**Product:** an eight-rotor camera drone, flown by first-person view, that lifts a cinema camera.

**Who and why**
- Small film crews, rental houses and media schools order it ready to fly from our catalogue.
- They chase cars and actors with a camera worth more than the drone, and repair it between shoots.

**Goals**
- Payload 1.5 kg, held at 3 g.
- Full thrust at least 3 times the loaded weight.
- One dead motor must not bring it down.
- Hover at least 5 minutes with full payload.
- Cinema camera and pilot's camera each set by hand from level to 35° up.
- No visible rotor shake in the picture.

**Limits**
- At most 630 mm over the outermost propeller tips, for a car boot.
- At most 2.5 kg with battery, without payload.
- Landing at 1 m/s, fully loaded, without the battery touching the ground.
- Dry weather, 0 to 40 °C, some dust.
- A damaged arm can be replaced on its own, with hand tools and a soldering iron.

**Must fit what customers own**
- Battery: six cells, 22.2 V, 5000 mAh, 70C, 155 × 48 × 44 mm, 740 g.
- Spare propellers: 7 inch, on 5 mm shafts with M5 nuts.
- Spare motors: four M3 screws on a 19 mm circle.
- Control boards: M3 holes on a 30.5 mm square.
- Pilot's camera: 20 mm wide, M2 side holes.
- Cinema camera: 1/4-20 screw, base up to 80 × 70 mm lying flat.

**Business**
- 200 a year.
- Catalogue price under €2,800; build cost under €1,400.
- We are a light-engineering firm with machining, sheet metal, printing and assembly. Regular suppliers do casting, forging, extrusion, moulding, rubber, springs, circuit boards and coatings.

## Design

**What the craft must lift**

The mass budget is 2.05 kg with the battery. Aluminium plates bring my estimate to about 2.27 kg, so I size for that. With 1.5 kg of payload the weight is 3.77 × 9.81 = 37 N. Three times that is 111 N, or 28 N at each of four corners. I design each corner for 31 N, which makes 124 N.

**Eight propellers inside 630 mm**

Eight 7-inch propellers in a flat ring need a motor circle of 178 / sin 22.5° = 465 mm, even with their tips touching. Over the tips that is 643 mm, which is too wide. I stack them in pairs on four arms instead. The motor diagonal is 390 mm and the span 568 mm. The lower rotor works in the upper one's wake, and I accept losing about a fifth of the thrust.

If one rotor of a pair stops, the other can give about 19 N, against the 9.3 N its corner needs in a hover.

The camera deck lies at the height of the upper propellers. On a square layout with the same diagonal, its front corners, with the side plates on them, would clear the tips by 11 mm. Moving the front motors out to 311 mm apart gives 21 mm.

**Motors and current**

A disc of 0.0249 m² needs about 700 W of ideal air power for 31 N. Two motors at 40 A and 22.2 V draw 1,780 W, so the pair must reach 39 % overall. That is plausible, but needs a thrust stand. At 1300 rpm/V a motor gives 0.0073 N m/A, or 0.29 N m at 40 A. At 22,000 rpm that is 670 W at each shaft, so the propeller needs no reducer.

Each shaft runs in two 5 × 11 × 5 bearings. An O-ring preloads them with some 30 N, more than a propeller's 19 N pull.

Wound stators, magnets and bearings are specialists' goods, so I buy them. Base, bell, ring and shaft are turned and milled from bar and tube, 1,600 of each a year.

The speed controllers allow 55 A a channel. Eight motors take 200 A rated and 320 A at peak. The pack gives 5 × 70 = 350 A, and the plug 200 A, or 350 A for 10 s.

**Arms that can be changed**

A frame cut in one piece would be cheap, but one bent arm would scrap it. Four separate, identical arms are clamped between a bottom plate and a U-shaped main plate by two M3 screws each, 18 mm apart. Those holes are drilled to 3.1 mm. Before clamping, a motor can then swing 0.2 / 18 × 141 = 1.6 mm either way; at the 3.3 mm of the other holes it would be 4.7 mm.

The arm is 12 × 8 mm. At the outer root hole, 31 N × 132 mm on the remaining 8.9 mm of width gives 43 MPa. The motor rises 0.56 mm over the free 125 mm; a 5 mm arm would give 2.3 mm. The 8 mm also leaves room for 4 mm recesses that hide the screw heads of both motors. The lower motor sits on its own 3 mm plate, so it can be screwed on before that plate closes the recess.

**Aluminium or carbon plate**

Carbon plate would save 0.2 to 0.3 kg. It is outside our trades and our suppliers', and the cost aim leaves little for a new one. Laser-cut 7075-T6 is strong and stiff enough, and the 2.5 kg limit absorbs its mass. All flat pieces therefore come from one grade of sheet, 2 to 3 mm thick apart from the arms, with drilling and countersinking only where needed.

**A steady, tilting camera**

The payload takes the top, where it looks out over the nose and the propellers, and the battery hangs below. The camera's platform tilts on side plates that stand on a deck, and the deck floats on six silicone bushes. With the bushes above the tilt, a camera at 40° would push them sideways with 1.5 × 9.81 × sin 40° = 9.5 N. Below it they stay upright. A steel post through each bush sets its squeeze, so the screw can be tight without crushing the silicone.

At 3 g a camera over the platform's front edge puts 45 N × 89 mm = 4 N m about the rear pivot. Two M4 screws there, tightened to 1 N m, clamp with 1 / (0.2 × 0.004) = 1,250 N each. Rubbing on both faces of the side plates at about 3.2 mm radius, they hold 4 × 0.15 × 1,250 × 0.0032 = 2.4 N m, which is too little. I add two more in arc slots 89 mm ahead. Each then carries 22 N, against 0.15 × 1,250 = 190 N of friction on each face.

The front side plates rise 56 mm above the level platform, with 107 mm between them. A wider camera body must sit clear of them.

**Legs and battery**

The legs are 62 mm tall and the strapped pack hangs 14.8 mm above the ground. I estimate 8 N/mm for each leg, a moulded TPU channel with 2.8 mm walls. The 1.9 J of a 1 m/s landing plus the weight then sinks the craft by 12 mm. At 800 a year the legs justify a mould, and so do the propellers, 800 of each hand. These are PA6-GF30, with a 0.4 mm trailing edge.

The small holders number one or two a craft, too few for moulds. They are printed in PA12, most of them with slit collars that push onto the 5.5 mm standoffs.

**Wires**

Three wires from each upper motor run on top of the arm and three from the lower one beside it, under one tie. Each speed controller has its own pair of 10 AWG leads and its own capacitor. The battery plug is tied to a mount at the tail, so unplugging doesn't pull on solder. The positioning module stands 17 mm above the plug.

**Assembly and service**

1. The main plate lies on its back with the eight arm screws in it. The arms, with motors fitted, drop on, then the bottom plate and its nuts.
2. Tail mount, controllers, leads, camera and video unit follow, then the top plate and legs.
3. The deck goes on its bushes, then the platform, propellers and battery.

Six screws release the deck. With its leg and nuts off, an arm's screws then draw out past the top plate. Soldering a new arm's wires needs the top plate off too.

**Check against the brief**

Three changes called for below are still to be made, and the model doesn't have them: the motor wiring, the flight controller's second feed and its current limit. They hold up the release.

- Payload 1.5 kg at 3 g: arms and tilt clamps have margin. The side plates' feet, held by one M3 screw each, and the silicone bushes are to be tested, above all with a sideways load at full tilt.
- Thrust: 124 / 37 = 3.35 times the weight for up to 10 s, to be tested.
- One dead motor: missed, as long as a motor that shorts can take its controller board with it. For the motor alone there is enough thrust on paper, to be tested. But one board drives all four front motors and the other all four rear ones, so losing a board brings the craft down. Instead, one must drive the four upper motors and the other the four lower: 4 × 19 = 76 N then remains against 37 N of weight. Twelve wires, six a side, must then run on to the other board. Only 3.9 mm lies between a board and a rear arm's root, and each wire is 2.2 mm thick, so their path has to be worked out. The flight controller is fed from the front board alone, through a 2 A fuse; it must be fed from both, each through its own fuse and diode. A board that shorts could still pull down the pack they share. That stays open: whether a fuse in each board's leads can clear the short in time must be worked out before release.
- Hover: 37 N on four discs takes 456 W ideal. At 49 % overall that is 42 A, and 4 Ah lasts 5.7 minutes. To be tested.
- Tilt of both cameras: met, 0 to 40°.
- Picture shake: to be tested.
- Span: met, 568 mm.
- Mass: about 2.27 kg estimated, to be weighed.
- Landing: 12 of 14.8 mm estimated, to be tested.
- Weather: motors are open and unsealed, which suits dry use; dust is to be tested. 0 to 40 °C isn't shown: the heat of motors, boards and video unit at 40 °C, and the pack's current and hover time at 0 °C, need tests too.
- Arm replacement: met, though the posts and screws that hold the top plate need new thread lock.
- Customers' parts: met in size, but each battery needs our 8 mm connector on its leads. Four sockets come in the box, to solder on in place of the old connector, which may not bear 200 A; the sheet with them says to do one lead at a time, as the pack is live. An adapter for the charger comes too: our plug on two short leads, to which the customer solders the old connector. The platform is 93 × 80 mm at its narrowest.
- Cost: not costed; parts and work must be priced against €1,400 to build and €2,800 in the catalogue before release. Flat laser-cut plates, identical arms and unmoulded small holders serve it.

Other trade-offs: the plug has no reserve at 200 A, so full throttle is for seconds. The flight controller must be set to cut the total current back to 180 A within 10 s by itself. That leaves about 124 × (180 / 320)^⅔ = 84 N, 2.3 times the weight, so long climbs are slower. A heat test of the plug must show whether 180 A is low enough, and how long it must hold before the next burst. The pack has no main fuse, because nothing may cut the supply of all eight motors in flight. PA12 holders are stiffer than rubber ones and may crack in a crash.

design.py (build123d, millimetres) builds the pieces and their assembly, and ends with product, the parts list, where each made piece names the folder of its shop programs. Its other words: bodies: what moves as one, the first standing still; joins: how the copies of a body hold; joints: a tree, each at 0 in the pose drawn; holds_by: the pair that keeps a setting, or hand, or load; stops: copies that meet at the end of a range; cables: drawn only; order: each copy with the way it comes from, and how far; show: about six seconds of the product at work; in_place: wound, tied or threaded where it sits; carries: the load of its use; yearly: how many are made in a year; spec: the ratings, loads, sizes and flows of such a product; drives: what moves each axis; tools: tool points with their payload; balances: it walks, flies, swims or balances; tolerances: datums, sizes and fits that matter, by piece. Part 1 of 3:

FILE: design.py
"""Coaxial eight-rotor cinema drone with 7 inch propellers. The nose points to -y."""
import math
from functools import cache

from build123d import *


# ---- Materials and common holes
SHEET = "aluminium 7075-T6"
LEG_RUBBER = "TPU"
SOFT_PRINT = "PA12"
PROPELLER_PLASTIC = "PA6-GF30"
ALLOY_STEEL = "alloy steel 42CrMo4"  # quenched and tempered bar, 30 HRC
M3_HOLE, M4_HOLE, CLINCH_HOLE = 3.3, 4.5, 4.2
ROOT_HOLE = 3.1  # drilled close, so that its two screws locate an arm
COUNTERSINK = 6.8  # ISO 10642 M3
NUT_FLATS, NUT_H, THIN_NUT_H, WASHER_T = 5.5, 2.4, 1.5, 0.5
PLAY = 0.3  # between cut or printed faces and what they pass

# ---- Heights, from the floor up
LEG_H, BOTTOM_T, ARM_T, PLATE_T, MOUNT_T, STANDOFF_H = 62, 3, 8, 2.5, 3, 20
ARM_Z = LEG_H + BOTTOM_T
ARM_TOP = ARM_Z + ARM_T
TOP_Z = ARM_Z + STANDOFF_H
LOWER_DAMPER_H, UPPER_DAMPER_H, DAMPER_WASHER_T = 8, 2.5, 2
DECK_Z = TOP_Z + PLATE_T + LOWER_DAMPER_H
POST_H = LOWER_DAMPER_H + MOUNT_T + UPPER_DAMPER_H

# ---- Arms: motor place (x, y) and the arm's angle to the x axis; the front pair stands wider
FRONT_MOTOR, FRONT_ANGLE = (155.5, -129), -35
REAR_MOTOR, REAR_ANGLE = (137, 129), 45.5
ARM_W, PAD_R, TIP_R, ROOT_LOBE = 12, 14, 4, 7
TIP_SCREW, PLATE_SCREW = 22, 36  # from the motor's axis, outward and inward
ROOT_SCREWS = (132, 150)
HEAD_RECESS_D, HEAD_RECESS_H, SHAFT_HOLE = 6.4, 4, 7
MOTOR_PLATE_T = 3
TIE_AT, TOP_WIRES = 104, 1

# ---- Body
BODY_HALF, STANDOFF_X, STANDOFF_D = 23.5, 19.2, 5.5
NOSE_Y, MID_Y, TAIL_Y, TOP_HOLE_Y = -108, -55.5, 44, -87.5
SHORT_STANDOFF_AT = (30.5, 12)  # beside the rear arm's root
BAY_HALF, CROSS_BAR_Y = 25.6, (-51.2, -46.3)  # the main plate's opening, and the bar ahead of it
SHORT_STANDOFF_H = TOP_Z - ARM_TOP - PLATE_T
WAIST_X, WAIST_Y, BOTTOM_END = 33, (-28, 8), 96
STRAP_SLOT_W, STRAP_X = 3, (25, 22)  # the slots in front, the notches at the tail
TOP_VENTS, TOP_VENT_D, TOP_ACCESS_Y, TOP_ACCESS_D, SCALLOP_D = (-74, 8, 28), 11, -17.5, 9, 7.5
STACK_PITCH, STACK_Y = 30.5, (-25, 18.5)  # standard 30.5 mm board pattern
STRAP_Y, STRAP_W, STRAP_T = (-25, 80), 20, 1.2
BATTERY, BATTERY_Y, PAD_T, BATTERY_R = (48, 155, 44), 31.5, 2, 2
BATTERY_Z = LEG_H - PAD_T - BATTERY[2]
BALANCE_PLUG, BALANCE_PITCH, CELLS = (4.1, 7.7, 17.3), 2.5, 6  # standard JST XH, seven poles
GRIP_PAD, GRIP_PAD_Y = (42, 138), 25

# ---- Damped deck and camera mount
DAMPER_D, DAMPER_LOBE, DAMPER_HOLE, DAMPER_SQUEEZE, POST_D = 18, 9.5, 9, 0.4, 6
SIDE_DAMPER = (56.5, -10.5)
POST_STUD, POST_RELIEF, POST_NECK, POST_FLATS, POST_FLATS_H = 7, 1, 2.4, 5, 4
TAP_DEPTH = 7
DECK_HALF, DECK_FRONT, DECK_REAR, TONGUE_HALF = 53.5, -80, 46.5, 24.3
T_SLOT_Y, T_NUT_X, TAB_L, TAB_AT = (-63.5, 30), 47, 7, 10
WINDOW_Y, WINDOW_PITCH, WINDOW_L, WINDOW_IN, WINDOW_OUT = -65.5, 29, 18.5, 5.5, (38, 42.5, 42.5, 38)
WINDOW_R, WINDOW_CLIP, NOSE_WINDOW, NOSE_WINDOW_Y = 4, 6, (25, 17.5), -94.5
T_SLOT_L, T_NUT_POCKET = 14, (3.4, 5.7)
SIDE_FOOT, SIDE_BOTTOM, SIDE_SHOULDER, SIDE_R = 16.5, DECK_Z - 3.5, DECK_Z + 6.5, 7.2
SIDE_GUSSET = SIDE_SHOULDER + 40  # the front plate's foot runs up behind its arc, against a knock from the side
PIVOT = (21.3, 109.2)  # y, z
TILT, TILT_MAX = 10.5, 40
PLATFORM_HALF_L, PLATFORM_HALF_W, PLATFORM_WAIST, PLATFORM_BOW = 45, 53.3, 46.6, 5
PLATFORM_OVALS = [(31.1, 26.2, 23, 19.5), (28.8, 0, 19, 17), (13.9, 12.6, 9.4, 8)]  # x, y, across, along
CAMERA_SLOT_W, CAMERA_SLOT_L, CAMERA_SLOT_Y = 6.8, 30, 17.3  # takes a 1/4-20 camera screw
BLOCK_W, BLOCK_L, BLOCK_H, BARREL_R, BARREL_DROP, BLOCK_SCREWS = 9, 18, 6, 4, 5, (4.5, 13.5)
BARREL_Y = 44.5
TILT_RADIUS = 2 * BARREL_Y

# ---- Legs and printed pieces
LEG_FOOT, LEG_TOP = (95.5, 107, 11.4), (125, 172, 14.4)  # spine and open edge from the motor's axis, width
LEG_BACK, LEG_CORNER, LEG_WALL, LEG_SEAT, LEG_SOLE = 154, 2, 2.8, 6, 6  # a pack 50 wide passes between the corners
LEG_DRAFT = 1  # degrees, along the arm
COLLAR_OD, COLLAR_BORE, COLLAR_H, LEAD_IN = 8, 5.45, STANDOFF_H - PLAY, 0.3  # reamed, to grip a standoff
SLIT = 0.8  # slit collars and tongues spring open under a finger's force
HEEL = (10.5, 7, 10.5)  # length, of which inboard of the standoff, height
HOLDER_ANGLE, HOLDER_Z, HOLDER_RUN, HOLDER_BEND, HOLDER_DROOP = 35, 13, 21, 42, 48
STEM_W, STEM_H, CAP_D, CAP_L, ANTENNA_D, ANTENNA_L = 8, 9, 14, 16, 10.5, 13
CAP_RIM, CAP_LIP, TONGUE_ARC, TONGUE_L, PUSH_OUT_D = (1, 0.6), 0.5, 60, 11, 3.2
CAMERA_W, CAMERA_H, CAMERA_L, CAMERA_TILT, CAMERA_TILT_MAX = 20, 21, 14, 25, 40
CAMERA_PIVOT, CAMERA_FACE, CAMERA_RISE, WING_T, CAMERA_SCREWS = (-122, 71), 7.5, 3.5, 2.5, (15.2, 15.8)
LEAD_GROOVE = (12, 1.5)  # across, deep
RUBBER_WASHER_T, RUBBER_SQUEEZE = 1, 0.2  # under the camera's screws it gives the spring that nylon wings lack
VIDEO, VIDEO_Y, VIDEO_SLEEVE_L, VIDEO_FLOOR = (37.8, 44, 14.4), -81.8, 32, 2.3
VIDEO_PAD, VIDEO_PAD_AT = (7, 11, 3.6), (10.3, 5)  # 5 mm foam, drawn as it is squeezed
VIDEO_WINDOW, VIDEO_WINDOW_Y, SIDE_WINDOW, HEAT_PAD = (30, 22), 1, (24, 9), (28, 20, 2.5)
AERIAL_D, AERIAL_L, AERIAL_Z, AERIAL_BOSS = 2.4, 62, 51, (4.4, 8)
CLIP, CLIP_X, CLIP_BORE, CLIP_LIP = (3, 6), 5.8, 2.2, 0.65
CLIP_Y = VIDEO_Y + (CLIP[1] - VIDEO_SLEEVE_L) / 2
RECEIVER, RECEIVER_AT, COAX_HOLE, COAX_HOLE_AT = (10, 10, 3), (-5, -53), 5, (5.5, -53)
BUSH_D, BUSH_BORE, BUSH_LIP = 7.5, 3, 1.2  # the grommet in that hole
TAIL_MOUNT_H, CRADLE_W, CRADLE_H, PLUG_STOP = 3, 7, 6.5, (3, 2.5, 8)
LEAD_TIE_Y, TIE_W, TIE_T = 21, 3.2, 1  # behind the tail standoffs
GPS, GPS_AT, GPS_SHELF_T = (12, 17, 4.6), (20.5, 20), 1.6  # behind the tail standoffs and above the collars' foot
GPS_COLLAR_H, GPS_ARCH_X, GPS_ARCH_T = 6, 15.5, 3.6

# ---- Motor 2806.5, 1300 rpm/V: heights from its mounting face
MOTOR_PCD, MOTOR_HOLES_AT = 19, 45  # standard 19 mm motor pattern, four M3
BASE_H, BASE_HUB_R, LUG_R = 4, 8, 3
TUBE_D, TUBE_SHOULDER_D, TUBE_H, TUBE_LAND_D = 13, 15, 16, 9.5
BEARING_D, BEARING_BORE, BEARING_W, BEARING_Z = 11, 5, 5, (3, 11)  # 685
BALL_D, BALL_CIRCLE = 1.6, 8
STATOR_D, STATOR_H, STATOR_Z, TEETH, TOOTH_W, YOKE_R, SHOE_R = 28, 6.5, 9, 12, 2.4, 8, 13.1
COIL_RISE, AIR_GAP, MAGNETS, MAGNET_ARC, MAGNET_Z = 1.6, 0.25, 14, 21, (8.6, TUBE_H)
FINGER_W, FINGER_L, FINGER_D = 1.15, 1.5, 31.9  # the bell's comb, which spaces the magnets
SERRATION = 0.3  # radial V-grooves in the propeller's seat
RING_D, RING_BORE, RING_Z = 34.5, 32, (7.5, 17.6)
BELL_D, BELL_LIP_BORE, BELL_FLOOR, SEAT_D, SEAT_Z = 32.6, 30.2, 17.5, 13, 21.3
SPOKES, SPOKE_W, VENT_R, VENT_CORNER = 15, 1, (7.2, 15), 0.85
SHAFT_D, SHAFT_TOP, SHAFT_THREAD, SHAFT_BORE, COLLAR_D = 5, 36.8, 10.5, 2.5, 6.8  # standard M5 propeller shaft
BELL_DOME, RING_CROWN, LEAD_OUT, LEAD_SLEEVE_L, LEAD_SLEEVE_T = 17, (0.6, 2), (12, 3), 9, 0.3
# The shaft's screw seats on the shaft's end. An O-ring between its washer and the spacer takes up the tolerances,
# and preloads the bearings with some 30 N, more than a propeller pulls
SPACER_BORE, SPACER_T, O_RING_CORD, O_RING_GAP = 5.1, 1, 1, 0.75
SPACER_Z = BEARING_Z[0] - SPACER_T
SHAFT_FOOT = SPACER_Z - O_RING_GAP
PRESS, PRESS_RING, PRESS_BEARING, SLIP, GLUE_GAP = 0.03, 0.06, 0.01, 0.01, 0.04  # on the diameter

# ---- Propeller 7 x 3.5 x 3
PROP_R, HUB_D, HUB_H, HUB_BORE, HUB_PARTING, BLADES = 89, 14, 6.5, 5.1, 0.3, 3  # the hub is solid, and reamed for a standard M5 propeller shaft
HUB_DRAFT, HUB_ROUND, ROOT_FILLET = 0.1, 0.5, 0.6
BLADE = [  # radius, trailing edge y and z, leading edge y and z, thickness, camber, thickness of the trailing edge
    (4, -3.8, 1.9, 3.8, 3.9, 3.4, 0.0, 1.5), (8, -4.5, 1.7, 4.7, 4.3, 3.2, 0.1, 1.1), (15, -4.9, 0.3, 7.2, 5.7, 2.8, 0.3, 0.6),
    (22, -5.5, -0.6, 9.6, 6.0, 2.4, 0.5, 0.4), (30, -5.8, -1.0, 11.5, 6.0, 2.1, 0.7, 0.4), (43, -5.1, 0.0, 12.2, 5.6, 1.8, 0.7, 0.4),
    (55, -4.0, 0.9, 11.8, 5.0, 1.6, 0.6, 0.4), (67, -2.7, 1.5, 10.9, 4.5, 1.4, 0.5, 0.4), (79, -1.2, 1.9, 9.6, 4.0, 1.2, 0.3, 0.4),
    (90, 0.1, 2.1, 7.9, 3.5, 1.1, 0.2, 0.4)]
NACA = ((0.5, 0.2969), (1, -0.126), (2, -0.3516), (3, 0.2843), (4, -0.1036))  # the four-digit aerofoil's thickness: power, factor
TIP_ROUND = 7
ROTORS = [  # name, arm, upper or lower, sense seen from above, angle of the first blade
    ("front left upper", 0, 1, 1, 33), ("front right upper", 1, 1, -1, 152), ("rear left upper", 2, 1, -1, -42),
    ("rear right upper", 3, 1, 1, 222), ("front left lower", 0, -1, -1, 213), ("front right lower", 1, -1, 1, 203),
    ("rear left lower", 2, -1, 1, 246), ("rear right lower", 3, -1, -1, 291)]

# ---- Electronics
BOARD_T, BOARD_HOLE, GROMMET_D, GROMMET_SHORT, GROMMET_LONG = 1.6, 4, 6, 1, 4
GROMMET_H = GROMMET_SHORT + BOARD_T + GROMMET_LONG
ESC_W, ESC_L, PHASE_PADS, PHASE_PAD_X, POWER_PAD = 44, 42, (4.5, 9, 13.5), 20.3, (7.5, 19)
STACK_Z = ARM_Z + THIN_NUT_H
ESC_Z = STACK_Z + GROMMET_SHORT
FC_SIZE, FC_CORNER = 38, 3
FC_Z = STACK_Z + GROMMET_H + GROMMET_LONG
FC_SOCKETS = {"front controller": (-4.9, 270), "video": (5.9, 270), "rear controller": (0, 90), "radio and GPS": (0, 180)}  # x, the way its edge looks
CAN_D, CAN_L, CAN_LEG_X = 10, 16, 5.2
CAN_AT = ((13, 8), (4.5, 6))  # behind and above the pads; the front one leaves the rear controller's socket free
CAN_PAD, FET_H = (7, 11, 2.3), 1  # 3 mm foam under the front capacitor, drawn as it is squeezed
PAD_Z = ESC_Z + BOARD_T + 0.1
PLUG, PLUG_Y, PLUG_NOSE, PLUG_WAIST = (30, 22, 14), 60, 10, 0.6  # each half of the 8 mm connector
PLUG_Z = ARM_Z + TAIL_MOUNT_H + PLUG[2] / 2
LEAD_X, LEAD_D, LEAD_PITCH, PACK_LEAD_D = 8.5, 5.5, 5.7, 6.5  # 10 AWG to the speed controllers, 8 AWG on the pack
PHASE_D, PHASE_PITCH = 2.2, 2.3

UP = (Align.CENTER, Align.CENTER, Align.MIN)
DOWN = (Align.CENTER, Align.CENTER, Align.MAX)
SIDES = (-1, 1)
FLIP = Rot(180, 0, 0)
ARMS = [Pos(side * x, y) * Rot(0, 0, angle if side > 0 else 180 - angle)
        for (x, y), angle in ((FRONT_MOTOR, FRONT_ANGLE), (REAR_MOTOR, REAR_ANGLE)) for side in SIDES]
TOWARD_WAIST = (-1, 1, 1, -1)


def on_arm(arm, inward, across=0, z=0):
    """A point of an arm: inward from its motor, and across toward the body's waist."""
    return tuple((ARMS[arm] * Pos(-inward, across * TOWARD_WAIST[arm], z)).position)


def polar(radius, angle):
    return radius * math.cos(math.radians(angle)), radius * math.sin(math.radians(angle))


def pairs(*places):
    return [(side * x, y) for x, y in places for side in SIDES]


ROOT_HOLES = [on_arm(arm, inward)[:2] for arm in range(4) for inward in ROOT_SCREWS]
STANDOFFS = pairs((STANDOFF_X, NOSE_Y), (STANDOFF_X, MID_Y), (STANDOFF_X, TAIL_Y))
DAMPERS = pairs((STANDOFF_X, NOSE_Y), (STANDOFF_X, TAIL_Y), SIDE_DAMPER)
BOARD_HOLES = pairs((STACK_PITCH / 2, -STACK_PITCH / 2), (STACK_PITCH / 2, STACK_PITCH / 2))
STACK_HOLES = [(x, middle + y) for middle in STACK_Y for x, y in BOARD_HOLES]
ARM_ROOT, PLATE_SCREWS = [(-inward, 0) for inward in ROOT_SCREWS], [(TIP_SCREW, 0), (-PLATE_SCREW, 0)]
MOTOR_HOLES = [polar(MOTOR_PCD / 2, MOTOR_HOLES_AT + 90 * k) for k in range(4)]
PLATFORM_SCREWS = [(side * (DECK_HALF - BLOCK_W / 2), end * (BARREL_Y - back)) for end in SIDES for side in SIDES for back in BLOCK_SCREWS]


# ---------------------------------------------------------------- sketch helpers
def lobe(x, y, radius):
    """A stop of an outline that it wraps round; a plain (x, y, radius) is a rounded corner."""
    return x, y, radius, True


def symmetric(half, axis="y"):
    sx, sy = (-1, 1) if axis == "y" else (1, -1)
    other = [(sx * x, sy * y, *rest) for x, y, *rest in half[::-1]]
    return half + other[other[0] == half[-1]:len(other) - (other[-1] == half[0])]


def contour(stops):
    """A face of straight lines and tangent arcs through corners and round lobes, anticlockwise."""
    count, edges, lines = len(stops), [], []
    wrap = [s[2] if len(s) > 3 else 0 for s in stops]
    at = [Vector(s[0], s[1]) for s in stops]
    for a in range(count):
        b = (a + 1) % count
        span = at[b] - at[a]
        way = span.normalized().rotate(Axis.Z, math.degrees(math.asin((wrap[a] - wrap[b]) / span.length)))
        out = Vector(way.Y, -way.X)
        lines.append([at[a] + out * wrap[a], at[b] + out * wrap[b], way])
    for k, stop in enumerate(stops):
        before, after = lines[k - 1], lines[k]
        if not wrap[k]:
            trim = stop[2] * math.tan(math.radians(before[2].get_angle(after[2])) / 2)
            before[1], after[0] = at[k] - before[2] * trim, at[k] + after[2] * trim
        if (before[1] - after[0]).length > 1e-6:
            edges.append(Edge.make_tangent_arc(before[1], before[2], after[0]))
    edges += [Edge.make_line(a, b) for a, b, _ in lines]
    face = Face(Wire(edges))
    return face if face.normal_at().Z > 0 else -face


def oval(across, along):
    """A four-arc oval."""
    a, b = across / 2, along / 2
    end_r = 0.92 * b * b / a
    flank_r = (a * a + b * b - 2 * a * end_r) / (2 * (b - end_r))
    x, y, _ = Vector(a - end_r, 0) + Vector(a - end_r, flank_r - b).normalized() * end_r
    ring = [(x, -y), (a, 0), (x, y), (0, b), (-x, y), (-a, 0), (-x, -y), (0, -b), (x, -y)]
    return Face(Wire([Edge.make_three_point_arc(*ring[k:k + 3]) for k in range(0, 8, 2)]))


def holes(places, diameter):
    """Round holes through the sketch that is being drawn."""
    for x, y in places:
        add(Pos(x, y) * Face(Wire.make_circle(diameter / 2)), mode=Mode.SUBTRACT)


def section(points):
    """A half section (radius, height) to revolve about z."""
    return Face(Wire.make_polygon([(r, 0, z) for r, z in points]))


# ---------------------------------------------------------------- plates
def motor_end():
    return [(-24, -ARM_W / 2, 30), lobe(0, 0, PAD_R), (16.5, -5.2, 8), lobe(TIP_SCREW, 0, TIP_R)]


def make_arm():
    with BuildPart() as arm:
        with BuildSketch():
            add(contour([lobe(-ROOT_SCREWS[1], 0, ARM_W / 2)] + symmetric(motor_end(), "x")))
            holes(ARM_ROOT, ROOT_HOLE)
            holes(PLATE_SCREWS + MOTOR_HOLES, M3_HOLE)
            holes([(0, 0)], SHAFT_HOLE)
        extrude(amount=ARM_T)
        with Locations(*MOTOR_HOLES):  # room for the screw heads of both motors
            Cylinder(HEAD_RECESS_D / 2, HEAD_RECESS_H, align=UP, mode=Mode.SUBTRACT)
    return arm.part


def make_motor_plate():
    with BuildPart() as plate:
        with BuildSketch():
            add(contour([lobe(-PLATE_SCREW, 0, TIP_R + 1)] + symmetric(motor_end(), "x")))
            holes(PLATE_SCREWS + MOTOR_HOLES, M3_HOLE)
            holes([(0, 0)], SHAFT_HOLE)
        extrude(amount=MOTOR_PLATE_T)
    return plate.part


def root_lobe(arm, screw, radius=ROOT_LOBE):
    return lobe(*on_arm(arm, ROOT_SCREWS[screw])[:2], radius)


def make_bottom_plate():
    (slot_x, strap_x), notch = STRAP_X, STRAP_W / 2 + 1
    half = [lobe(STANDOFF_X, NOSE_Y, BODY_HALF - STANDOFF_X), (BODY_HALF, -57, 7), root_lobe(1, 0), (WAIST_X, WAIST_Y[0], 20),
            (WAIST_X, WAIST_Y[1], 25), root_lobe(3, 0), (BODY_HALF, 38, 7),
            (BODY_HALF, STRAP_Y[1] - notch - 2, 2), (strap_x, STRAP_Y[1] - notch, 2), (strap_x, STRAP_Y[1] + notch, 2),
            (BODY_HALF, STRAP_Y[1] + notch + 2, 2), (BODY_HALF, BOTTOM_END, 2)]
    with BuildPart() as plate:
        with BuildSketch():
            add(contour(symmetric(half)))
            holes(ROOT_HOLES, ROOT_HOLE)
            holes(STANDOFFS + STACK_HOLES, M3_HOLE)
            with Locations(*pairs((slot_x + STRAP_SLOT_W / 2, STRAP_Y[0]))):  # battery strap slots
                SlotCenterToCenter(STRAP_W, STRAP_SLOT_W, rotation=90, mode=Mode.SUBTRACT)
            with Locations(*pairs((CLIP_X, CLIP_Y))):  # the aerial's clips pass here, and locate the video sleeve
                RectangleRounded(CLIP[0] + 2 * PLAY, CLIP[1] + 2 * PLAY, 0.5, mode=Mode.SUBTRACT)
            holes([COAX_HOLE_AT], COAX_HOLE)
        extrude(amount=BOTTOM_T)
        with Locations(*(Pos(x, y) * FLIP for x, y in STANDOFFS + STACK_HOLES)):
            CounterSinkHole(M3_HOLE / 2, COUNTERSINK / 2, counter_sink_angle=90)
    return plate.part


def make_main_plate():
    """Clamps the four arms round the electronics bay. Its bar braces the front pair; the top plate braces the rear pair."""
    half = [(BODY_HALF, CROSS_BAR_Y[0], 8), root_lobe(1, 0), (WAIST_X + 1, WAIST_Y[0], 20), (WAIST_X + 3, WAIST_Y[1] - 2, 25),
            root_lobe(3, 0), root_lobe(3, 1, 6.3), (BAY_HALF, CROSS_BAR_Y[1], 2.5)]
    with BuildPart() as plate:
        with BuildSketch():
            add(contour(symmetric(half)))
            holes(ROOT_HOLES, ROOT_HOLE)
            holes(pairs(SHORT_STANDOFF_AT), M3_HOLE)
        extrude(amount=PLATE_T)
        with Locations(*(Pos(x, y) * FLIP for x, y in pairs(SHORT_STANDOFF_AT))):
            CounterSinkHole(M3_HOLE / 2, COUNTERSINK / 2, counter_sink_angle=90)
    return plate.part


def make_top_plate():
    half = [(11, NOSE_Y - 4, 3), lobe(STANDOFF_X, NOSE_Y, 7), (BODY_HALF, NOSE_Y + 8, 6), (BODY_HALF, -37, 18),
            lobe(*SIDE_DAMPER, DAMPER_LOBE), (BODY_HALF, 27, 8),
            lobe(STANDOFF_X, TAIL_Y, DAMPER_LOBE), (8, TAIL_Y + 5, 4)]
    with BuildPart() as plate:
        with BuildSketch():
            add(contour(symmetric(half)))
            holes(STANDOFFS + pairs(SHORT_STANDOFF_AT) + [(0, TOP_HOLE_Y)], M3_HOLE)
            holes(pairs(SIDE_DAMPER), CLINCH_HOLE)
            holes([(0, y) for y in TOP_VENTS], TOP_VENT_D)
            holes(pairs((STACK_PITCH / 2, TOP_ACCESS_Y)), TOP_ACCESS_D)
            holes([on_arm(arm, ROOT_SCREWS[1])[:2] for arm in (2, 3)], SCALLOP_D)  # the rear arms' inner screws lift past the edge
        extrude(amount=PLATE_T)
    return plate.part


def deck_edge(y):
    """Two tabs for a side plate, one on each side of its T-slot."""
    tab_x, stops = DECK_HALF + MOUNT_T + 0.4, []
    for middle in (y - TAB_AT, y + TAB_AT):
        a, b = middle - TAB_L / 2, middle + TAB_L / 2
        stops += [(DECK_HALF, a, 0), (tab_x, a, 0.5), (tab_x, b, 0.5), (DECK_HALF, b, 0)]
    return stops


def make_deck():
    front, rear = T_SLOT_Y
    half = [(11, NOSE_Y - 6.5, 2), lobe(STANDOFF_X, NOSE_Y, DAMPER_LOBE), (TONGUE_HALF, NOSE_Y + 10, 3), (TONGUE_HALF, DECK_FRONT, 9),
            (DECK_HALF, DECK_FRONT, 0.5), *deck_edge(front), (DECK_HALF, front + SIDE_FOOT, 5), (DECK_HALF - 2, -21, 6),
            lobe(*SIDE_DAMPER, DAMPER_LOBE), (DECK_HALF - 2, 0, 6), (DECK_HALF, rear - SIDE_FOOT, 5), *deck_edge(rear),
            (DECK_HALF, DECK_REAR, 0.5), (STANDOFF_X + 10, DECK_REAR, 2), lobe(STANDOFF_X, TAIL_Y, DAMPER_LOBE), (9, DECK_REAR, 2)]
    pocket_x = T_NUT_X - T_NUT_POCKET[0]
    with BuildPart() as deck:
        with BuildSketch():
            add(contour(symmetric(half)))
            holes(DAMPERS, DAMPER_HOLE)
            for row, outer in enumerate(WINDOW_OUT):
                y, low = WINDOW_Y + row * WINDOW_PITCH, WINDOW_L / 2
                clip = WINDOW_CLIP if row == 0 else 0
                window = [(WINDOW_IN, y - low), (outer, y - low + clip), (outer, y + low), (WINDOW_IN, y + low)]
                for side in SIDES:
                    add(contour([(side * u, v, WINDOW_R) for u, v in window]), mode=Mode.SUBTRACT)
            with Locations((0, NOSE_WINDOW_Y)):
                RectangleRounded(*NOSE_WINDOW, WINDOW_R, mode=Mode.SUBTRACT)
            for y in T_SLOT_Y:
                with Locations(*pairs((pocket_x + T_SLOT_L / 2, y))):
                    Rectangle(T_SLOT_L, M3_HOLE, mode=Mode.SUBTRACT)
                with Locations(*pairs((pocket_x + T_NUT_POCKET[0] / 2, y))):
                    Rectangle(*T_NUT_POCKET, mode=Mode.SUBTRACT)
        extrude(amount=MOUNT_T)
    return deck.part


def side_plate_foot(y):
    """The screw hole and the two tab slots of a side plate, in the sketch that is being drawn."""
    z, half_l, half_h = DECK_Z + MOUNT_T / 2, (TAB_L + PLAY) / 2, (MOUNT_T + PLAY) / 2
    holes([(y, z)], M3_HOLE)
    for middle in (y - TAB_AT, y + TAB_AT):
        add(contour([(middle + a * half_l, z + b * half_h, 0) for a, b in ((-1, -1), (1, -1), (1, 1), (-1, 1))]), mode=Mode.SUBTRACT)


def make_front_side_plate():
    y = T_SLOT_Y[0]
    with BuildPart() as plate:
        with BuildSketch() as outline:
            with BuildLine(mode=Mode.PRIVATE):
                track = CenterArc(PIVOT, TILT_RADIUS, 180 - TILT_MAX, TILT_MAX)
            SlotArc(track, 2 * SIDE_R)
            add(contour([(y - SIDE_FOOT, SIDE_BOTTOM, 2), (y + SIDE_FOOT, SIDE_BOTTOM, 2), (y + SIDE_FOOT, SIDE_SHOULDER, 4),
                         (y + 8, SIDE_GUSSET, 0), (y - 6, SIDE_SHOULDER + 25, 0), (y - SIDE_FOOT, SIDE_SHOULDER, 10)]))
            fillet(outline.vertices().filter_by(lambda v: SIDE_SHOULDER + 8 < v.Y < SIDE_GUSSET), 15)
            SlotArc(track, M4_HOLE, mode=Mode.SUBTRACT)  # the tilt slot
            side_plate_foot(y)
        extrude(amount=MOUNT_T)
    return plate.part


def make_rear_side_plate():
    y = T_SLOT_Y[1]
    with BuildPart() as plate:
        with BuildSketch():
            add(contour([(y - SIDE_FOOT, SIDE_BOTTOM, 2), (y + SIDE_FOOT, SIDE_BOTTOM, 2), (y + SIDE_FOOT, SIDE_SHOULDER - 1, 4),
                         lobe(*PIVOT, SIDE_R)]))
            holes([PIVOT], M4_HOLE)
            side_plate_foot(y)
        extrude(amount=MOUNT_T)
    return plate.part


def make_platform():
    w, l = PLATFORM_HALF_W, PLATFORM_HALF_L
    half = [(0, -l + PLATFORM_BOW + 1, 110), (w - 14, -l, 40), (w, -l, 1.5), (w, -23, 14), (PLATFORM_WAIST - 1.3, 0, 22),
            (w, 23, 14), (w, l, 1.5), (w - 14, l, 40), (0, l - PLATFORM_BOW - 1, 110)]
    with BuildPart() as platform:
        with BuildSketch():
            add(contour(symmetric(half)))
            for x, y, across, along in PLATFORM_OVALS:
                with Locations(*set(pairs((x, y), (x, -y)))):
                    add(oval(across, along), mode=Mode.SUBTRACT)
            with GridLocations(0, 2 * CAMERA_SLOT_Y, 1, 2):
                RectangleRounded(CAMERA_SLOT_W, CAMERA_SLOT_L, 3, mode=Mode.SUBTRACT)
        extrude(amount=MOUNT_T)
        with Locations(*((x, y, MOUNT_T) for x, y in PLATFORM_SCREWS)):
            CounterSinkHole(M3_HOLE / 2, COUNTERSINK / 2, counter_sink_angle=90)
    return platform.part


def make_damper_washer():
    with BuildPart() as washer:
        with BuildSketch():
            Circle(DAMPER_LOBE)
            holes([(0, 0)], M3_HOLE)
        extrude(amount=DAMPER_WASHER_T)
    return washer.part


# ---------------------------------------------------------------- small metal pieces
def make_platform_block():
    """The barrel's axis is z; the face that carries the platform looks to +y."""
    with BuildPart() as block:
        with BuildSketch(Plane.XY.offset(-BLOCK_W / 2)):
            add(contour([lobe(0, 0, BARREL_R), (6, BARREL_DROP - BLOCK_H, 4), (BLOCK_L, BARREL_DROP - BLOCK_H, 1.5),
                         (BLOCK_L, BARREL_DROP, 0.5), (0, BARREL_DROP, 1)]))
            holes([(0, 0)], 4)  # tapped M4
        extrude(amount=BLOCK_W)
        with Locations(*((x, 0, 0) for x in BLOCK_SCREWS)):
            Cylinder(1.5, 3 * BLOCK_H, rotation=(90, 0, 0), mode=Mode.SUBTRACT)
    return block.part


def standoff(height):
    with BuildPart() as pillar:
        Cylinder(STANDOFF_D / 2, height, align=UP)
        chamfer(pillar.edges().filter_by(GeomType.CIRCLE), 0.3)
        Cylinder(1.25, height, align=UP, mode=Mode.SUBTRACT)
        with Locations((0, 0, 0), (0, 0, height - TAP_DEPTH)):
            Cylinder(1.5, TAP_DEPTH, align=UP, mode=Mode.SUBTRACT)
    return pillar.part


def make_standoff():
    return standoff(STANDOFF_H)


def make_short_standoff():
    return standoff(SHORT_STANDOFF_H)


def make_damper_post():
    """Its stud holds the top plate down, and its length sets the squeeze of the damper. It is tightened to 1 N m."""
    r, drilled = POST_D / 2, POST_H - TAP_DEPTH - 2
    with BuildPart() as post:
        revolve(section([(0, -POST_STUD), (1.1, -POST_STUD), (1.5, 0.4 - POST_STUD), (1.5, 0), (r, 0),
                         (r, POST_H - 0.4), (r - 0.4, POST_H), (1.5, POST_H), (1.5, POST_H - TAP_DEPTH), (1.25, POST_H - TAP_DEPTH),
                         (1.25, drilled), (0, drilled - 0.75)]), Axis.Z)
        with Locations((0, 0, -POST_RELIEF / 2)):  # the thread's relief is round, and leaves no notch
            Torus((POST_NECK + POST_RELIEF) / 2, POST_RELIEF / 2, mode=Mode.SUBTRACT)
        with Locations(*((0, side * (POST_FLATS / 2 + 1), POST_H) for side in SIDES)):
            Box(POST_D, 2, POST_FLATS_H, align=DOWN, mode=Mode.SUBTRACT)
    return post.part


# ---------------------------------------------------------------- legs and printed pieces
def standoff_bore(x, slit_at):
    """The bore of a collar that is pushed down over a standoff, with its lead-in and its slit, in the part that is being built."""
    r = COLLAR_BORE / 2
    bore = section([(0, 0), (r + LEAD_IN, 0), (r, LEAD_IN), (r, STANDOFF_H), (0, STANDOFF_H)])
    add(Pos(x, 0) * Solid.revolve(bore, 360, Axis.Z), mode=Mode.SUBTRACT)
    add(Pos(x, 0) * Rot(0, 0, slit_at) * Pos(0, -SLIT / 2) * Solid.make_box(COLLAR_OD / 2 + 0.5, SLIT, STANDOFF_H), mode=Mode.SUBTRACT)


def leg_section(z, wall=0.0):
    """The leg's outline at a height: a round spine and two flanks; with a wall, the channel inside it."""
    spine, edge, width = (a + (b - a) * z / LEG_H for a, b in zip(LEG_FOOT, LEG_TOP))
    r, centre, back = width / 2 - wall, -spine - width / 2, -edge - (6 if wall else 0)
    half = r + (centre - back) * math.tan(math.radians(LEG_DRAFT / 2))
    return Pos(0, 0, z) * contour([(back, -half, 0), lobe(centre, 0, r), (back, half, 0)])


def leg_channel():
    """The hollow of the leg. Its floor falls toward the open side, for the mould's core."""
    with BuildPart() as channel:
        loft([leg_section(LEG_SOLE - 1, LEG_WALL), leg_section(LEG_H - LEG_SEAT, LEG_WALL)])
        split(bisect_by=Plane((-LEG_FOOT[1], 0, LEG_SOLE)).rotated((0, -LEG_DRAFT, 0)))
    return channel.part


def make_leg():
    half = LEG_TOP[2] / 2
    with BuildPart() as leg:
        loft([leg_section(0), leg_section(LEG_H)])
        add(leg_channel(), mode=Mode.SUBTRACT)
        split(bisect_by=Plane((-LEG_FOOT[1] + 2, 0, 0)).rotated((0, -LEG_DRAFT, 0)))
        with BuildSketch():
            add(contour(symmetric([(-LEG_BACK, LEG_CORNER - half, 0), (-LEG_BACK + half, LEG_CORNER - 2 * half, 0), (0, LEG_CORNER - 2 * half, 0)], "x")))
        extrude(amount=LEG_H, mode=Mode.INTERSECT)
        with Locations(*((x, y, LEG_H) for x, y in ARM_ROOT)):
            Hole(1.8, LEG_SEAT + 0.5)
        with BuildSketch(Plane.XY.offset(LEG_H)):  # the pockets take the arm's own nuts and keep them from turning
            with Locations(*ARM_ROOT):
                RegularPolygon((NUT_FLATS + PLAY) / 2, 6, major_radius=False, rotation=30)
        extrude(amount=-NUT_H - 0.4, mode=Mode.SUBTRACT)
    return leg.part


def holder_cap():
    """The plane at the stem's end; its z runs on through the cap."""
    dx, dz = polar(HOLDER_BEND, 90 - HOLDER_DROOP)
    way = polar(1, -HOLDER_DROOP)
    return Plane((HOLDER_RUN + dx, 0, HOLDER_Z - HOLDER_BEND + dz), x_dir=(0, 1, 0), z_dir=(way[0], 0, way[1]))


@cache
def antenna_holder():
    cap = holder_cap()
    with BuildPart() as holder:
        with BuildLine(Plane.XZ) as path:
            run = Line((0, HOLDER_Z), (HOLDER_RUN, HOLDER_Z))
            JernArc(run @ 1, run % 1, HOLDER_BEND, -HOLDER_DROOP)
        with BuildSketch(Plane.YZ.shift_origin((0, 0, HOLDER_Z))) as stem:
            Rectangle(STEM_W, STEM_H)
            chamfer(stem.vertices(), 1.6)
        sweep(path=path.wire())
        with BuildSketch(cap):
            Circle(CAP_D / 2)
        extrude(amount=CAP_L)
        fillet(holder.edges().filter_by(GeomType.CIRCLE).filter_by(lambda e: abs(e.radius - CAP_D / 2) < 0.01).sort_by(Axis.X)[-1], 1.2)
        with BuildSketch(cap):
            Circle(CAP_D / 2)
            Circle(CAP_D / 2 - CAP_RIM[0], mode=Mode.SUBTRACT)
        extrude(amount=-CAP_RIM[1])
        with BuildSketch(Plane.YZ.shift_origin((0, 0, HOLDER_Z))):  # the antenna lead lies in a groove on the back
            with Locations((2.5, 0)):
                Rectangle(8, 3)
        sweep(path=path.wire(), mode=Mode.SUBTRACT)
        Cylinder(COLLAR_OD / 2, COLLAR_H, align=UP)
        length, inboard, height = HEEL  # it lies along the main plate's bar, and keeps the stem from swinging into a propeller
        with Locations(Rot(0, 0, HOLDER_ANGLE) * Pos(-inboard, 0, 0)):
            Box(length, COLLAR_OD / 2, height, align=Align.MIN)
            with Locations((0, -COLLAR_OD / 2, 0)):  # room for the video unit's corner
                Box(inboard + 0.4, 2, COLLAR_H, align=(Align.MIN, Align.MAX, Align.MIN), mode=Mode.SUBTRACT)
        standoff_bore(0, HOLDER_ANGLE + 195)
        r, floor, axis = ANTENNA_D / 2 + 0.1, CAP_L - ANTENNA_L - 1, Axis(cap.origin, cap.z_dir)
        revolve(cap * section([(0, floor), (r, floor), (r, CAP_L), (0, CAP_L)]), axis, mode=Mode.SUBTRACT)
        lip = section([(r + 0.1, CAP_L - 1.4), (r - CAP_LIP, CAP_L - 0.8), (r, CAP_L), (r + 0.1, CAP_L)])  # on two tongues underneath
        revolve(cap * lip.rotate(Axis.Z, -2 * TONGUE_ARC), axis, 2 * TONGUE_ARC)
        with BuildSketch(cap.offset(CAP_L)):
            with PolarLocations(r, 2, -2 * TONGUE_ARC, 2 * TONGUE_ARC):
                Rectangle(CAP_D / 2, SLIT)
        extrude(amount=-TONGUE_L, mode=Mode.SUBTRACT)
        with BuildSketch(cap.offset(-1)):  # this slit passes the lead
            with Locations((4, 0)):
                Rectangle(9, 2.2)
        extrude(amount=CAP_L + 2, mode=Mode.SUBTRACT)
        with BuildSketch(cap.offset(floor)):  # a hex key pushes the antenna out through here
            with Locations((r - 1.2, 0)):
                Circle(PUSH_OUT_D / 2)
        extrude(amount=-CAP_L, mode=Mode.SUBTRACT)
    return holder.part


def make_right_antenna_holder():
    return antenna_holder()


def make_left_antenna_holder():
    with BuildPart() as holder:
        add(mirror(antenna_holder(), Plane.XZ, mode=Mode.PRIVATE))
    return holder.part


def make_camera_mount():
    """Two cheeks on the nose standoffs, with a wing each side of the flight camera."""
    y, z = CAMERA_PIVOT[0] - NOSE_Y, CAMERA_PIVOT[1] - ARM_Z
    inner, r, back = CAMERA_W / 2, COLLAR_OD / 2 - 0.1, CAMERA_L - CAMERA_FACE
    bridge_l, bridge_h = 2 - y - back, z - back * math.tan(math.radians(CAMERA_TILT_MAX / 2))
    with BuildPart() as mount:
        with BuildSketch():
            with Locations(*pairs(((inner + STANDOFF_X + r) / 2, 0))):
                RectangleRounded(STANDOFF_X + r - inner, 2 * r, r - 1)
        extrude(amount=COLLAR_H)
        with BuildSketch(Plane.YZ.offset(inner), Plane.YZ.offset(-inner - WING_T)):
            add(contour([lobe(y, z, 4.2), (y + 5, 0, 4), (0, 0, 0), (0, STANDOFF_H - 1, 0), (-7, STANDOFF_H - 1, 4)]))
        extrude(amount=WING_T)
        with Locations((0, y + back, 0)):  # the camera's back meets this bridge at both ends of its tilt
            Box(2 * inner + 2, bridge_l, bridge_h, align=(Align.CENTER, Align.MIN, Align.MIN))
            with Locations((0, 0, bridge_h)):  # at full tilt the camera's lead dips into this groove
                Box(LEAD_GROOVE[0], bridge_l, LEAD_GROOVE[1], align=(Align.CENTER, Align.MIN, Align.MAX), mode=Mode.SUBTRACT)
        for side in SIDES:
            standoff_bore(side * STANDOFF_X, 90)
        with Locations((0, y, z)):
            Cylinder(1.15, 2 * STANDOFF_X, rotation=(0, 90, 0), mode=Mode.SUBTRACT)
    return mount.part


def make_video_sleeve():
    # An open cage. Two foam pads press the video unit onto a heat pad on the bottom plate, and two clips reach through that plate
    w, _, h = VIDEO
    with BuildPart() as sleeve:
        with BuildSketch(Plane.XZ.shift_origin((0, 0, COLLAR_H / 2))):
            RectangleRounded(w + 4.2, COLLAR_H, 2.5)
            with Locations((0, VIDEO_FLOOR + (h + PLAY - COLLAR_H) / 2)):
                RectangleRounded(w + 2 * PLAY, h + PLAY, 1.1, mode=Mode.SUBTRACT)
        extrude(amount=VIDEO_SLEEVE_L / 2, both=True)
        chamfer(sleeve.faces().sort_by(Axis.Y)[-1].inner_wires()[0].edges(), 2 * LEAD_IN)
        with BuildSketch():
            with Locations((0, VIDEO_WINDOW_Y)):
                RectangleRounded(*VIDEO_WINDOW, 2)
        extrude(amount=COLLAR_H, mode=Mode.SUBTRACT)
        with BuildSketch(Plane.YZ.shift_origin((0, 0, VIDEO_FLOOR + h / 2))):
            RectangleRounded(*SIDE_WINDOW, 2)
        extrude(amount=w, both=True, mode=Mode.SUBTRACT)
        with Locations(*pairs((CLIP_X, CLIP_Y - VIDEO_Y))):
            Box(*CLIP, ARM_Z - AERIAL_Z + AERIAL_D + 0.6, align=DOWN)
        with Locations((0, CLIP_LIP - VIDEO_SLEEVE_L / 2, AERIAL_Z - ARM_Z)):
            Cylinder(CLIP_BORE / 2, w, rotation=(0, 90, 0), mode=Mode.SUBTRACT)
    return sleeve.part


def make_tail_mount():
    # On the tail standoffs: it cradles the rear capacitor, and the battery plug is tied on its tongue, which bridges the strap
    half, stop, end = PLUG[0] / 2, PLUG_Y - TAIL_Y, PLUG_Y + PLUG[1] - TAIL_Y
    can_y, can_z = STACK_Y[1] + POWER_PAD[1] + CAN_AT[1][0] - TAIL_Y, PAD_Z + CAN_AT[1][1] - ARM_Z
    with BuildPart() as mount:
        with BuildSketch():
            add(contour(symmetric([(STANDOFF_X, -3.5, 0), (STANDOFF_X, 4, 2), (half, 11, 6), (half, end, 1)])))
        extrude(amount=TAIL_MOUNT_H)
        with Locations(*pairs((STANDOFF_X, 0))):
            Cylinder(COLLAR_OD / 2, COLLAR_H - GPS_COLLAR_H, align=UP)
        for side in SIDES:
            standoff_bore(side * STANDOFF_X, 90 - side * 90)
        with Locations((0, can_y + CAN_L / 2, 0)):
            Box(CRADLE_W, CAN_L - 4, CRADLE_H, align=UP)
            with Locations((0, 0, can_z)):
                Cylinder(CAN_D / 2, CAN_L, rotation=(90, 0, 0), mode=Mode.SUBTRACT)
        with Locations(*pairs((half - PLUG_STOP[0] / 2, stop - PLUG_STOP[1] / 2))):
            Box(*PLUG_STOP, align=UP)
        with Locations((0, LEAD_TIE_Y, 0)):
            Box(2 * STANDOFF_X, TIE_W + 2 * PLAY, TIE_T + PLAY, align=UP, mode=Mode.SUBTRACT)
        with Locations((0, STRAP_Y[1] - TAIL_Y, 0)):
            Box(2 * STANDOFF_X, STRAP_W + 2, STRAP_T + PLAY, align=UP, mode=Mode.SUBTRACT)
    return mount.part


def make_gps_holder():
    # Two collars on the tail standoffs carry an arch, whose shelf stands high above the battery leads
    (w, l, _), (y, z), t = GPS, GPS_AT, GPS_ARCH_T
    front, shelf, outer = y - l / 2 - 1, w / 2 + 1, GPS_ARCH_X + t / 2
    with BuildPart() as holder:
        with BuildSketch():
            for side in SIDES:
                add(contour([lobe(side * STANDOFF_X, 0, COLLAR_OD / 2), lobe(side * GPS_ARCH_X, front + t / 2, t / 2 - 0.1)]))
        extrude(amount=GPS_COLLAR_H)
        for side in SIDES:
            standoff_bore(side * STANDOFF_X, 90 - side * 90)
        with BuildSketch(Plane.XZ.offset(-front)):
            add(contour(symmetric([(outer, 0, 0), (outer, GPS_COLLAR_H + 2, 4), (shelf, z, 0)])))
            add(contour(symmetric([(outer - t, 0, 0), (outer - t, GPS_COLLAR_H + 1, 2), (shelf - 1.5, z - t, 2)])), mode=Mode.SUBTRACT)
        extrude(amount=-t)
        with Locations((0, y, z)):
            Box(2 * shelf, l + 2, GPS_SHELF_T, align=DOWN)
        with BuildSketch(Plane.YZ):
            Polygon((front + t, z - t), (y + l / 2, z - GPS_SHELF_T), (front + t, z - GPS_SHELF_T), align=None)
        extrude(amount=1, both=True)
    return holder.part


# ---------------------------------------------------------------- motor
def make_motor_base():
    low, high = BEARING_Z
    bore, land, tube = (BEARING_D - PRESS_BEARING) / 2, TUBE_LAND_D / 2, (TUBE_D - GLUE_GAP) / 2
    with BuildPart() as base:
        with BuildSketch() as foot:
            Circle(BASE_HUB_R)
            for angle in (MOTOR_HOLES_AT, MOTOR_HOLES_AT + 90):
                SlotCenterToCenter(MOTOR_PCD, 2 * LUG_R, rotation=angle)
            fillet(foot.vertices().filter_by(lambda v: abs(math.hypot(v.X, v.Y) - BASE_HUB_R) < 0.01), 2.2)
            holes(MOTOR_HOLES, 3)
        extrude(amount=BASE_H)
        revolve(section([(0, BASE_H), (TUBE_SHOULDER_D / 2, BASE_H), (TUBE_SHOULDER_D / 2, STATOR_Z), (tube, STATOR_Z),
                         (tube, TUBE_H - 0.3), (tube - 0.3, TUBE_H), (0, TUBE_H)]), Axis.Z)
        revolve(section([(0, 0), (bore + 0.3, 0), (bore, 0.3), (bore, low + BEARING_W), (land, low + BEARING_W), (land, high), (bore, high),
                         (bore, TUBE_H - 0.3), (bore + 0.3, TUBE_H), (0, TUBE_H)]), Axis.Z, mode=Mode.SUBTRACT)
    return base.part


def make_motor_shaft():
    """Its collar stands on the upper bearing and bears the bell against the propeller nut, which is tightened to 2 N m."""
    r, foot, seat = SHAFT_D / 2, SHAFT_FOOT, SHAFT_D / 2 + PRESS / 2
    with BuildPart() as shaft:
        revolve(section([(SHAFT_BORE / 2, foot + TAP_DEPTH), (1.5, foot + TAP_DEPTH), (1.5, foot), (r - 0.3, foot), (r - SLIP / 2, foot + 0.3),
                         (r - SLIP / 2, TUBE_H), (COLLAR_D / 2, TUBE_H), (COLLAR_D / 2, BELL_FLOOR), (seat, BELL_FLOOR), (seat, SEAT_Z - 0.3),
                         (r, SEAT_Z), (r, SHAFT_TOP - 0.6), (r - 0.6, SHAFT_TOP), (SHAFT_BORE / 2, SHAFT_TOP)]), Axis.Z)
    return shaft.part


def make_bearing_spacer():
    """It slips onto the shaft's end, under the lower bearing, and bears on the inner ring alone."""
    r, bore = COLLAR_D / 2, SPACER_BORE / 2
    with BuildPart() as spacer:
        revolve(section([(bore, 0), (r, 0), (r, SPACER_T), (bore + 0.2, SPACER_T), (bore, SPACER_T - 0.2)]), Axis.Z)
    return spacer.part

def bell_vent():
    inner, outer = VENT_R
    with BuildSketch() as vent:
        Circle(outer)
        Circle(inner, mode=Mode.SUBTRACT)
        apex = SPOKE_W / 2 / math.sin(math.pi / SPOKES)
        Polygon((apex, 0), *((apex + x, y) for x, y in (polar(outer, side * 180 / SPOKES) for side in SIDES)), align=None, mode=Mode.INTERSECT)
        fillet(vent.vertices().filter_by(lambda v: abs(v.Y) > 0.1), VENT_CORNER)
    return vent.face()


def bell_dome_centre():
    """Radius and height of the centre of the dome's arc."""
    a, b = Vector(SEAT_D / 2, SEAT_Z), Vector(BELL_D / 2, RING_Z[1])
    centre = (a + b) / 2 + (b - a).normalized().rotate(Axis.Z, -90) * math.sqrt(BELL_DOME ** 2 - (b - a).length ** 2 / 4)
    return centre.X, centre.Y


def make_motor_bell():
    rim, lip, bore = BELL_D / 2, BELL_LIP_BORE / 2, SHAFT_D / 2
    vent = bell_vent()
    with BuildPart() as bell:
        with BuildSketch(Plane.XZ):
            with BuildLine():
                Polyline((SEAT_D / 2, SEAT_Z), (bore, SEAT_Z), (bore, BELL_FLOOR + 0.3), (bore + 0.3, BELL_FLOOR), (lip, BELL_FLOOR), (lip, TUBE_H),
                         (FINGER_D / 2, TUBE_H), (rim, TUBE_H + rim - FINGER_D / 2), (rim, RING_Z[1]))
                RadiusArc((rim, RING_Z[1]), (SEAT_D / 2, SEAT_Z), -BELL_DOME)
            make_face()
        revolve(axis=Axis.Z)
        with BuildSketch():
            with PolarLocations(0, SPOKES):
                add(vent)
        extrude(amount=SEAT_Z, mode=Mode.SUBTRACT)
        with BuildSketch(Plane.XY.offset(TUBE_H)):
            with PolarLocations(lip, MAGNETS):
                Rectangle(4, FINGER_W)
            Circle(FINGER_D / 2, mode=Mode.INTERSECT)
            Circle(lip, mode=Mode.SUBTRACT)
        extrude(amount=-FINGER_L)
        with PolarLocations(SEAT_D / 2 - 1, SPOKES), Locations(Pos(0, 0, SEAT_Z) * Rot(45, 0, 0)):
            Box(SEAT_D / 2, SERRATION * math.sqrt(2), SERRATION * math.sqrt(2), mode=Mode.SUBTRACT)
    return bell.part


def make_flux_ring():
    (low, high), outer, bore, seat = RING_Z, RING_D / 2, RING_BORE / 2, (BELL_D - PRESS_RING) / 2
    with BuildPart() as ring:
        with BuildSketch(Plane.XZ):
            with BuildLine():
                Polyline((outer - RING_CROWN[0], high), (seat, high), (seat, TUBE_H), (bore, TUBE_H), (bore, low), (outer - 0.4, low),
                         (outer, low + 0.4), (outer, high - RING_CROWN[1]))
                TangentArc((outer, high - RING_CROWN[1]), (outer - RING_CROWN[0], high), tangent=(0, 1))
            make_face()
        revolve(axis=Axis.Z)
    return ring.part


def make_magnets():
    inner, outer = STATOR_D / 2 + AIR_GAP, RING_BORE / 2 - 0.02
    with BuildPart() as magnets:
        for k in range(MAGNETS):
            face = section([(inner, MAGNET_Z[0]), (outer, MAGNET_Z[0]), (outer, MAGNET_Z[1]), (inner, MAGNET_Z[1])])
            revolve(face.rotate(Axis.Z, (k + 0.5) * 360 / MAGNETS - MAGNET_ARC / 2), Axis.Z, MAGNET_ARC)
    return magnets.part


def make_stator_core():
    with BuildPart() as core:
        with BuildSketch(Plane.XY.offset(STATOR_Z)):
            Circle(STATOR_D / 2)
            Circle(SHOE_R, mode=Mode.SUBTRACT)
            with PolarLocations(SHOE_R, TEETH, 180 / TEETH):
                Rectangle(3, 1.5, mode=Mode.SUBTRACT)
            with PolarLocations((YOKE_R + SHOE_R) / 2, TEETH):
                Rectangle(SHOE_R - YOKE_R + 0.6, TOOTH_W)
            Circle(YOKE_R)
            Circle(TUBE_D / 2, mode=Mode.SUBTRACT)
        extrude(amount=STATOR_H)
    return core.part


def make_winding():
    """Twelve coils, the jumpers under them, and the lead-out."""
    middle, turns, start = STATOR_Z + STATOR_H / 2, (4.1, 4.6, 5.1, 5.5), YOKE_R + 0.2
    step = (SHOE_R - 0.4 - start) / len(turns)
    with BuildPart() as coil:
        for k, width in enumerate(turns):
            with BuildSketch(Plane.YZ.shift_origin((0, 0, middle)).offset(start + k * step)):
                RectangleRounded(width, STATOR_H + 2 * COIL_RISE, 1.5)
                Rectangle(TOOTH_W, STATOR_H, mode=Mode.SUBTRACT)
            extrude(amount=step)
    with BuildPart() as winding:
        with PolarLocations(0, TEETH):
            add(coil.part)
        low = STATOR_Z - COIL_RISE
        revolve(section([(9.6, low - 0.6), (10.9, low - 0.6), (10.9, low + 0.4), (9.6, low + 0.4)]), Axis.Z)
        with Locations((-LEAD_OUT[0] + 1, 0, LEAD_OUT[1] - 1.2)):
            Box(2, 3 * PHASE_PITCH, low + 0.2 - LEAD_OUT[1] + 1.2, align=UP)
    return winding.part


def make_lead_sleeve():
    """Heat-shrink tube round the three leads where they leave the motor."""
    across, high = 3 * PHASE_PITCH + 0.4, PHASE_PITCH + 0.4
    with BuildPart() as sleeve:
        with BuildSketch(Plane.YZ.shift_origin((0, 0, LEAD_OUT[1])).offset(-LEAD_OUT[0])):
            SlotOverall(across + 2 * LEAD_SLEEVE_T, high + 2 * LEAD_SLEEVE_T)
            SlotOverall(across, high, mode=Mode.SUBTRACT)
        extrude(amount=-LEAD_SLEEVE_L)
    return sleeve.part


def tube(outer, inner, height):
    with BuildPart() as ring:
        Cylinder(outer / 2, height, align=UP)
        Cylinder(inner / 2, height, align=UP, mode=Mode.SUBTRACT)
    return ring.part


# ---------------------------------------------------------------- propeller
def blade_row(radius):
    """The blade's sizes at any radius, on a smooth curve through the listed ones."""
    k = min(max(i for i, row in enumerate(BLADE) if row[0] <= max(radius, BLADE[0][0])), len(BLADE) - 2)
    a, b, c, d = (BLADE[min(max(i, 0), len(BLADE) - 1)] for i in range(k - 1, k + 3))
    h = c[0] - b[0]
    t = (radius - b[0]) / h
    return [(1 + 2 * t) * (1 - t) ** 2 * q + t * (1 - t) ** 2 * h * (r - p) / (c[0] - a[0]) + t * t * (3 - 2 * t) * r
            + t * t * (t - 1) * h * (s - q) / (d[0] - b[0]) for p, q, r, s in zip(a[1:], b[1:], c[1:], d[1:])]


def blade_radii(steps=17):
    return [BLADE[0][0] + (BLADE[-1][0] - BLADE[0][0]) * k / steps for k in range(steps + 1)]


def camber_point(radius, t, side=0):
    """From the trailing edge (t = 0) to the leading edge (1): on the camber line, or on the upper (1) or lower (-1) face."""
    y0, z0, y1, z1, thick, camber, edge = blade_row(radius)
    half = 5 * (thick - 0.3 * edge) * sum(factor * (1 - t) ** power for power, factor in NACA) + (1 - t) * edge / 2
    return Vector(radius, y0 + (y1 - y0) * t, z0 + (z1 - z0) * t + 4 * camber * t * (1 - t) + side * half)


def aerofoil(radius, steps=7):
    """One curve from the trailing edge round the nose and back."""
    along = [k / steps for k in range(-steps, steps + 1)]
    points = [camber_point(radius, 1 - u * u, math.copysign(1, u)) for u in along]
    return Wire([Edge.make_spline(points, parameters=along), Edge.make_line(points[-1], points[0])])


@cache
def anticlockwise_propeller():
    with BuildPart() as blade:
        add(Solid.make_loft([aerofoil(radius) for radius in blade_radii()]))
        with BuildSketch(Plane.XY.offset(-HUB_H)):
            add(contour([(PROP_R, -5, 0), (PROP_R + 5, -5, 0), (PROP_R + 5, 16, 0), (PROP_R - 19, 16, 0), (PROP_R, 6, TIP_ROUND)]))
        extrude(amount=3 * HUB_H, mode=Mode.SUBTRACT)
    r, bore = HUB_D / 2, HUB_BORE / 2
    with BuildPart() as propeller:
        hub = section([(bore, 0), (r - HUB_DRAFT, 0), (r, HUB_PARTING), (r - HUB_DRAFT, HUB_H), (bore, HUB_H)])
        revolve(hub.rotate(Axis.Z, 180 / BLADES), Axis.Z)
        fillet(propeller.faces().sort_by(Axis.Z)[-1].outer_wire().edges(), HUB_ROUND)
        with PolarLocations(0, BLADES):
            add(blade.part)
        on_hub = lambda edge: all(math.hypot((edge @ t).X, (edge @ t).Y) < r + HUB_DRAFT for t in (0, 0.5, 1))
        fillet(propeller.edges().filter_by(GeomType.BSPLINE).filter_by(on_hub), ROOT_FILLET)
    return propeller.part


def make_propeller_ccw():
    return anticlockwise_propeller()


def make_propeller_cw():
    with BuildPart() as propeller:
        add(mirror(anticlockwise_propeller(), Plane.XZ, mode=Mode.PRIVATE))
    return propeller.part


# ---------------------------------------------------------------- electronics
def board_outline(width, length):
    with BuildSketch() as outline:
        RectangleRounded(width, length, FC_CORNER)
        holes(BOARD_HOLES, BOARD_HOLE)
    return outline.sketch


def make_flight_controller():
    outline = board_outline(FC_SIZE, FC_SIZE)
    with BuildPart() as board:
        extrude(outline, BOARD_T)
    return board.part


def make_speed_controller():
    """Four channels: 24 transistors above, processors and gate drivers below, pads along both sides."""
    outline = board_outline(ESC_W, ESC_L)
    with BuildPart() as board:
        extrude(outline, BOARD_T)
        with Locations((0, 0, BOARD_T)):
            with GridLocations(6.4, 4, 4, 6):
                Box(5.6, 3.3, FET_H, align=UP)
            with Locations(*pairs(*((PHASE_PAD_X, end * y) for y in PHASE_PADS for end in SIDES))):
                Box(3, 3.2, 0.1, align=UP)
            with Locations(*pairs(POWER_PAD)):
                Box(7, 3.6, 0.1, align=UP)
            with Locations((0, 5.2 - ESC_L / 2)):
                Box(10, 4.3, 2.9, align=UP)
        with GridLocations(7, 12, 4, 2):
            Box(4, 4, 0.9, align=DOWN)
    return board.part


def capacitor(y, z):
    """It stands on its bent legs, whose feet are at z = 0. Heat-shrink tube covers the legs."""
    with BuildPart() as can:
        with BuildSketch(Plane((0, y, z), z_dir=(0, 1, 0))):
            Circle(CAN_D / 2)
        extrude(amount=CAN_L)
        fillet(can.edges().filter_by(GeomType.CIRCLE), 0.8)
        for side in SIDES:
            foot, knee, head = Vector(side * CAN_LEG_X, 0, 0.6), Vector(side * CAN_LEG_X, 0.6 * y, z - 1), Vector(side * 2.5, y + 1, z)
            with Locations((foot.X, 0, 0)):
                Box(1.4, 2, 1.2, align=UP)
            with Locations(knee):
                Sphere(0.55)
            for a, b in ((foot, knee), (knee, head)):
                with BuildSketch(Plane(a, z_dir=b - a)):
                    Circle(0.5)
                extrude(amount=(b - a).length)
    return can.part


def make_grommet():
    r, neck = GROMMET_D / 2, BOARD_HOLE / 2
    with BuildPart() as grommet:
        revolve(section([(1.5, 0), (r, 0), (r, GROMMET_SHORT), (neck, GROMMET_SHORT), (neck, GROMMET_SHORT + BOARD_T),
                         (r, GROMMET_SHORT + BOARD_T), (r, GROMMET_H), (1.5, GROMMET_H)]), Axis.Z)
    return grommet.part


def make_coax_grommet():
    r, neck, bore = BUSH_D / 2, COAX_HOLE / 2, BUSH_BORE / 2
    with BuildPart() as grommet:
        revolve(section([(bore, -BUSH_LIP), (r, -BUSH_LIP), (r, 0), (neck, 0), (neck, BOTTOM_T), (r, BOTTOM_T), (r, BOTTOM_T + BUSH_LIP),
                         (bore, BOTTOM_T + BUSH_LIP)]), Axis.Z)
    return grommet.part


def make_video_unit():
    w, l, h = VIDEO
    with BuildPart() as unit:
        with BuildSketch(Plane.XZ):
            RectangleRounded(w, h, 1.2)
        extrude(amount=l / 2, both=True)
        with Locations((0, 0, h / 2), (0, 0, -h / 2)):
            with GridLocations(3, 0, 11, 1):
                Box(1.4, l - 6, 1.6, mode=Mode.SUBTRACT)
    return unit.part
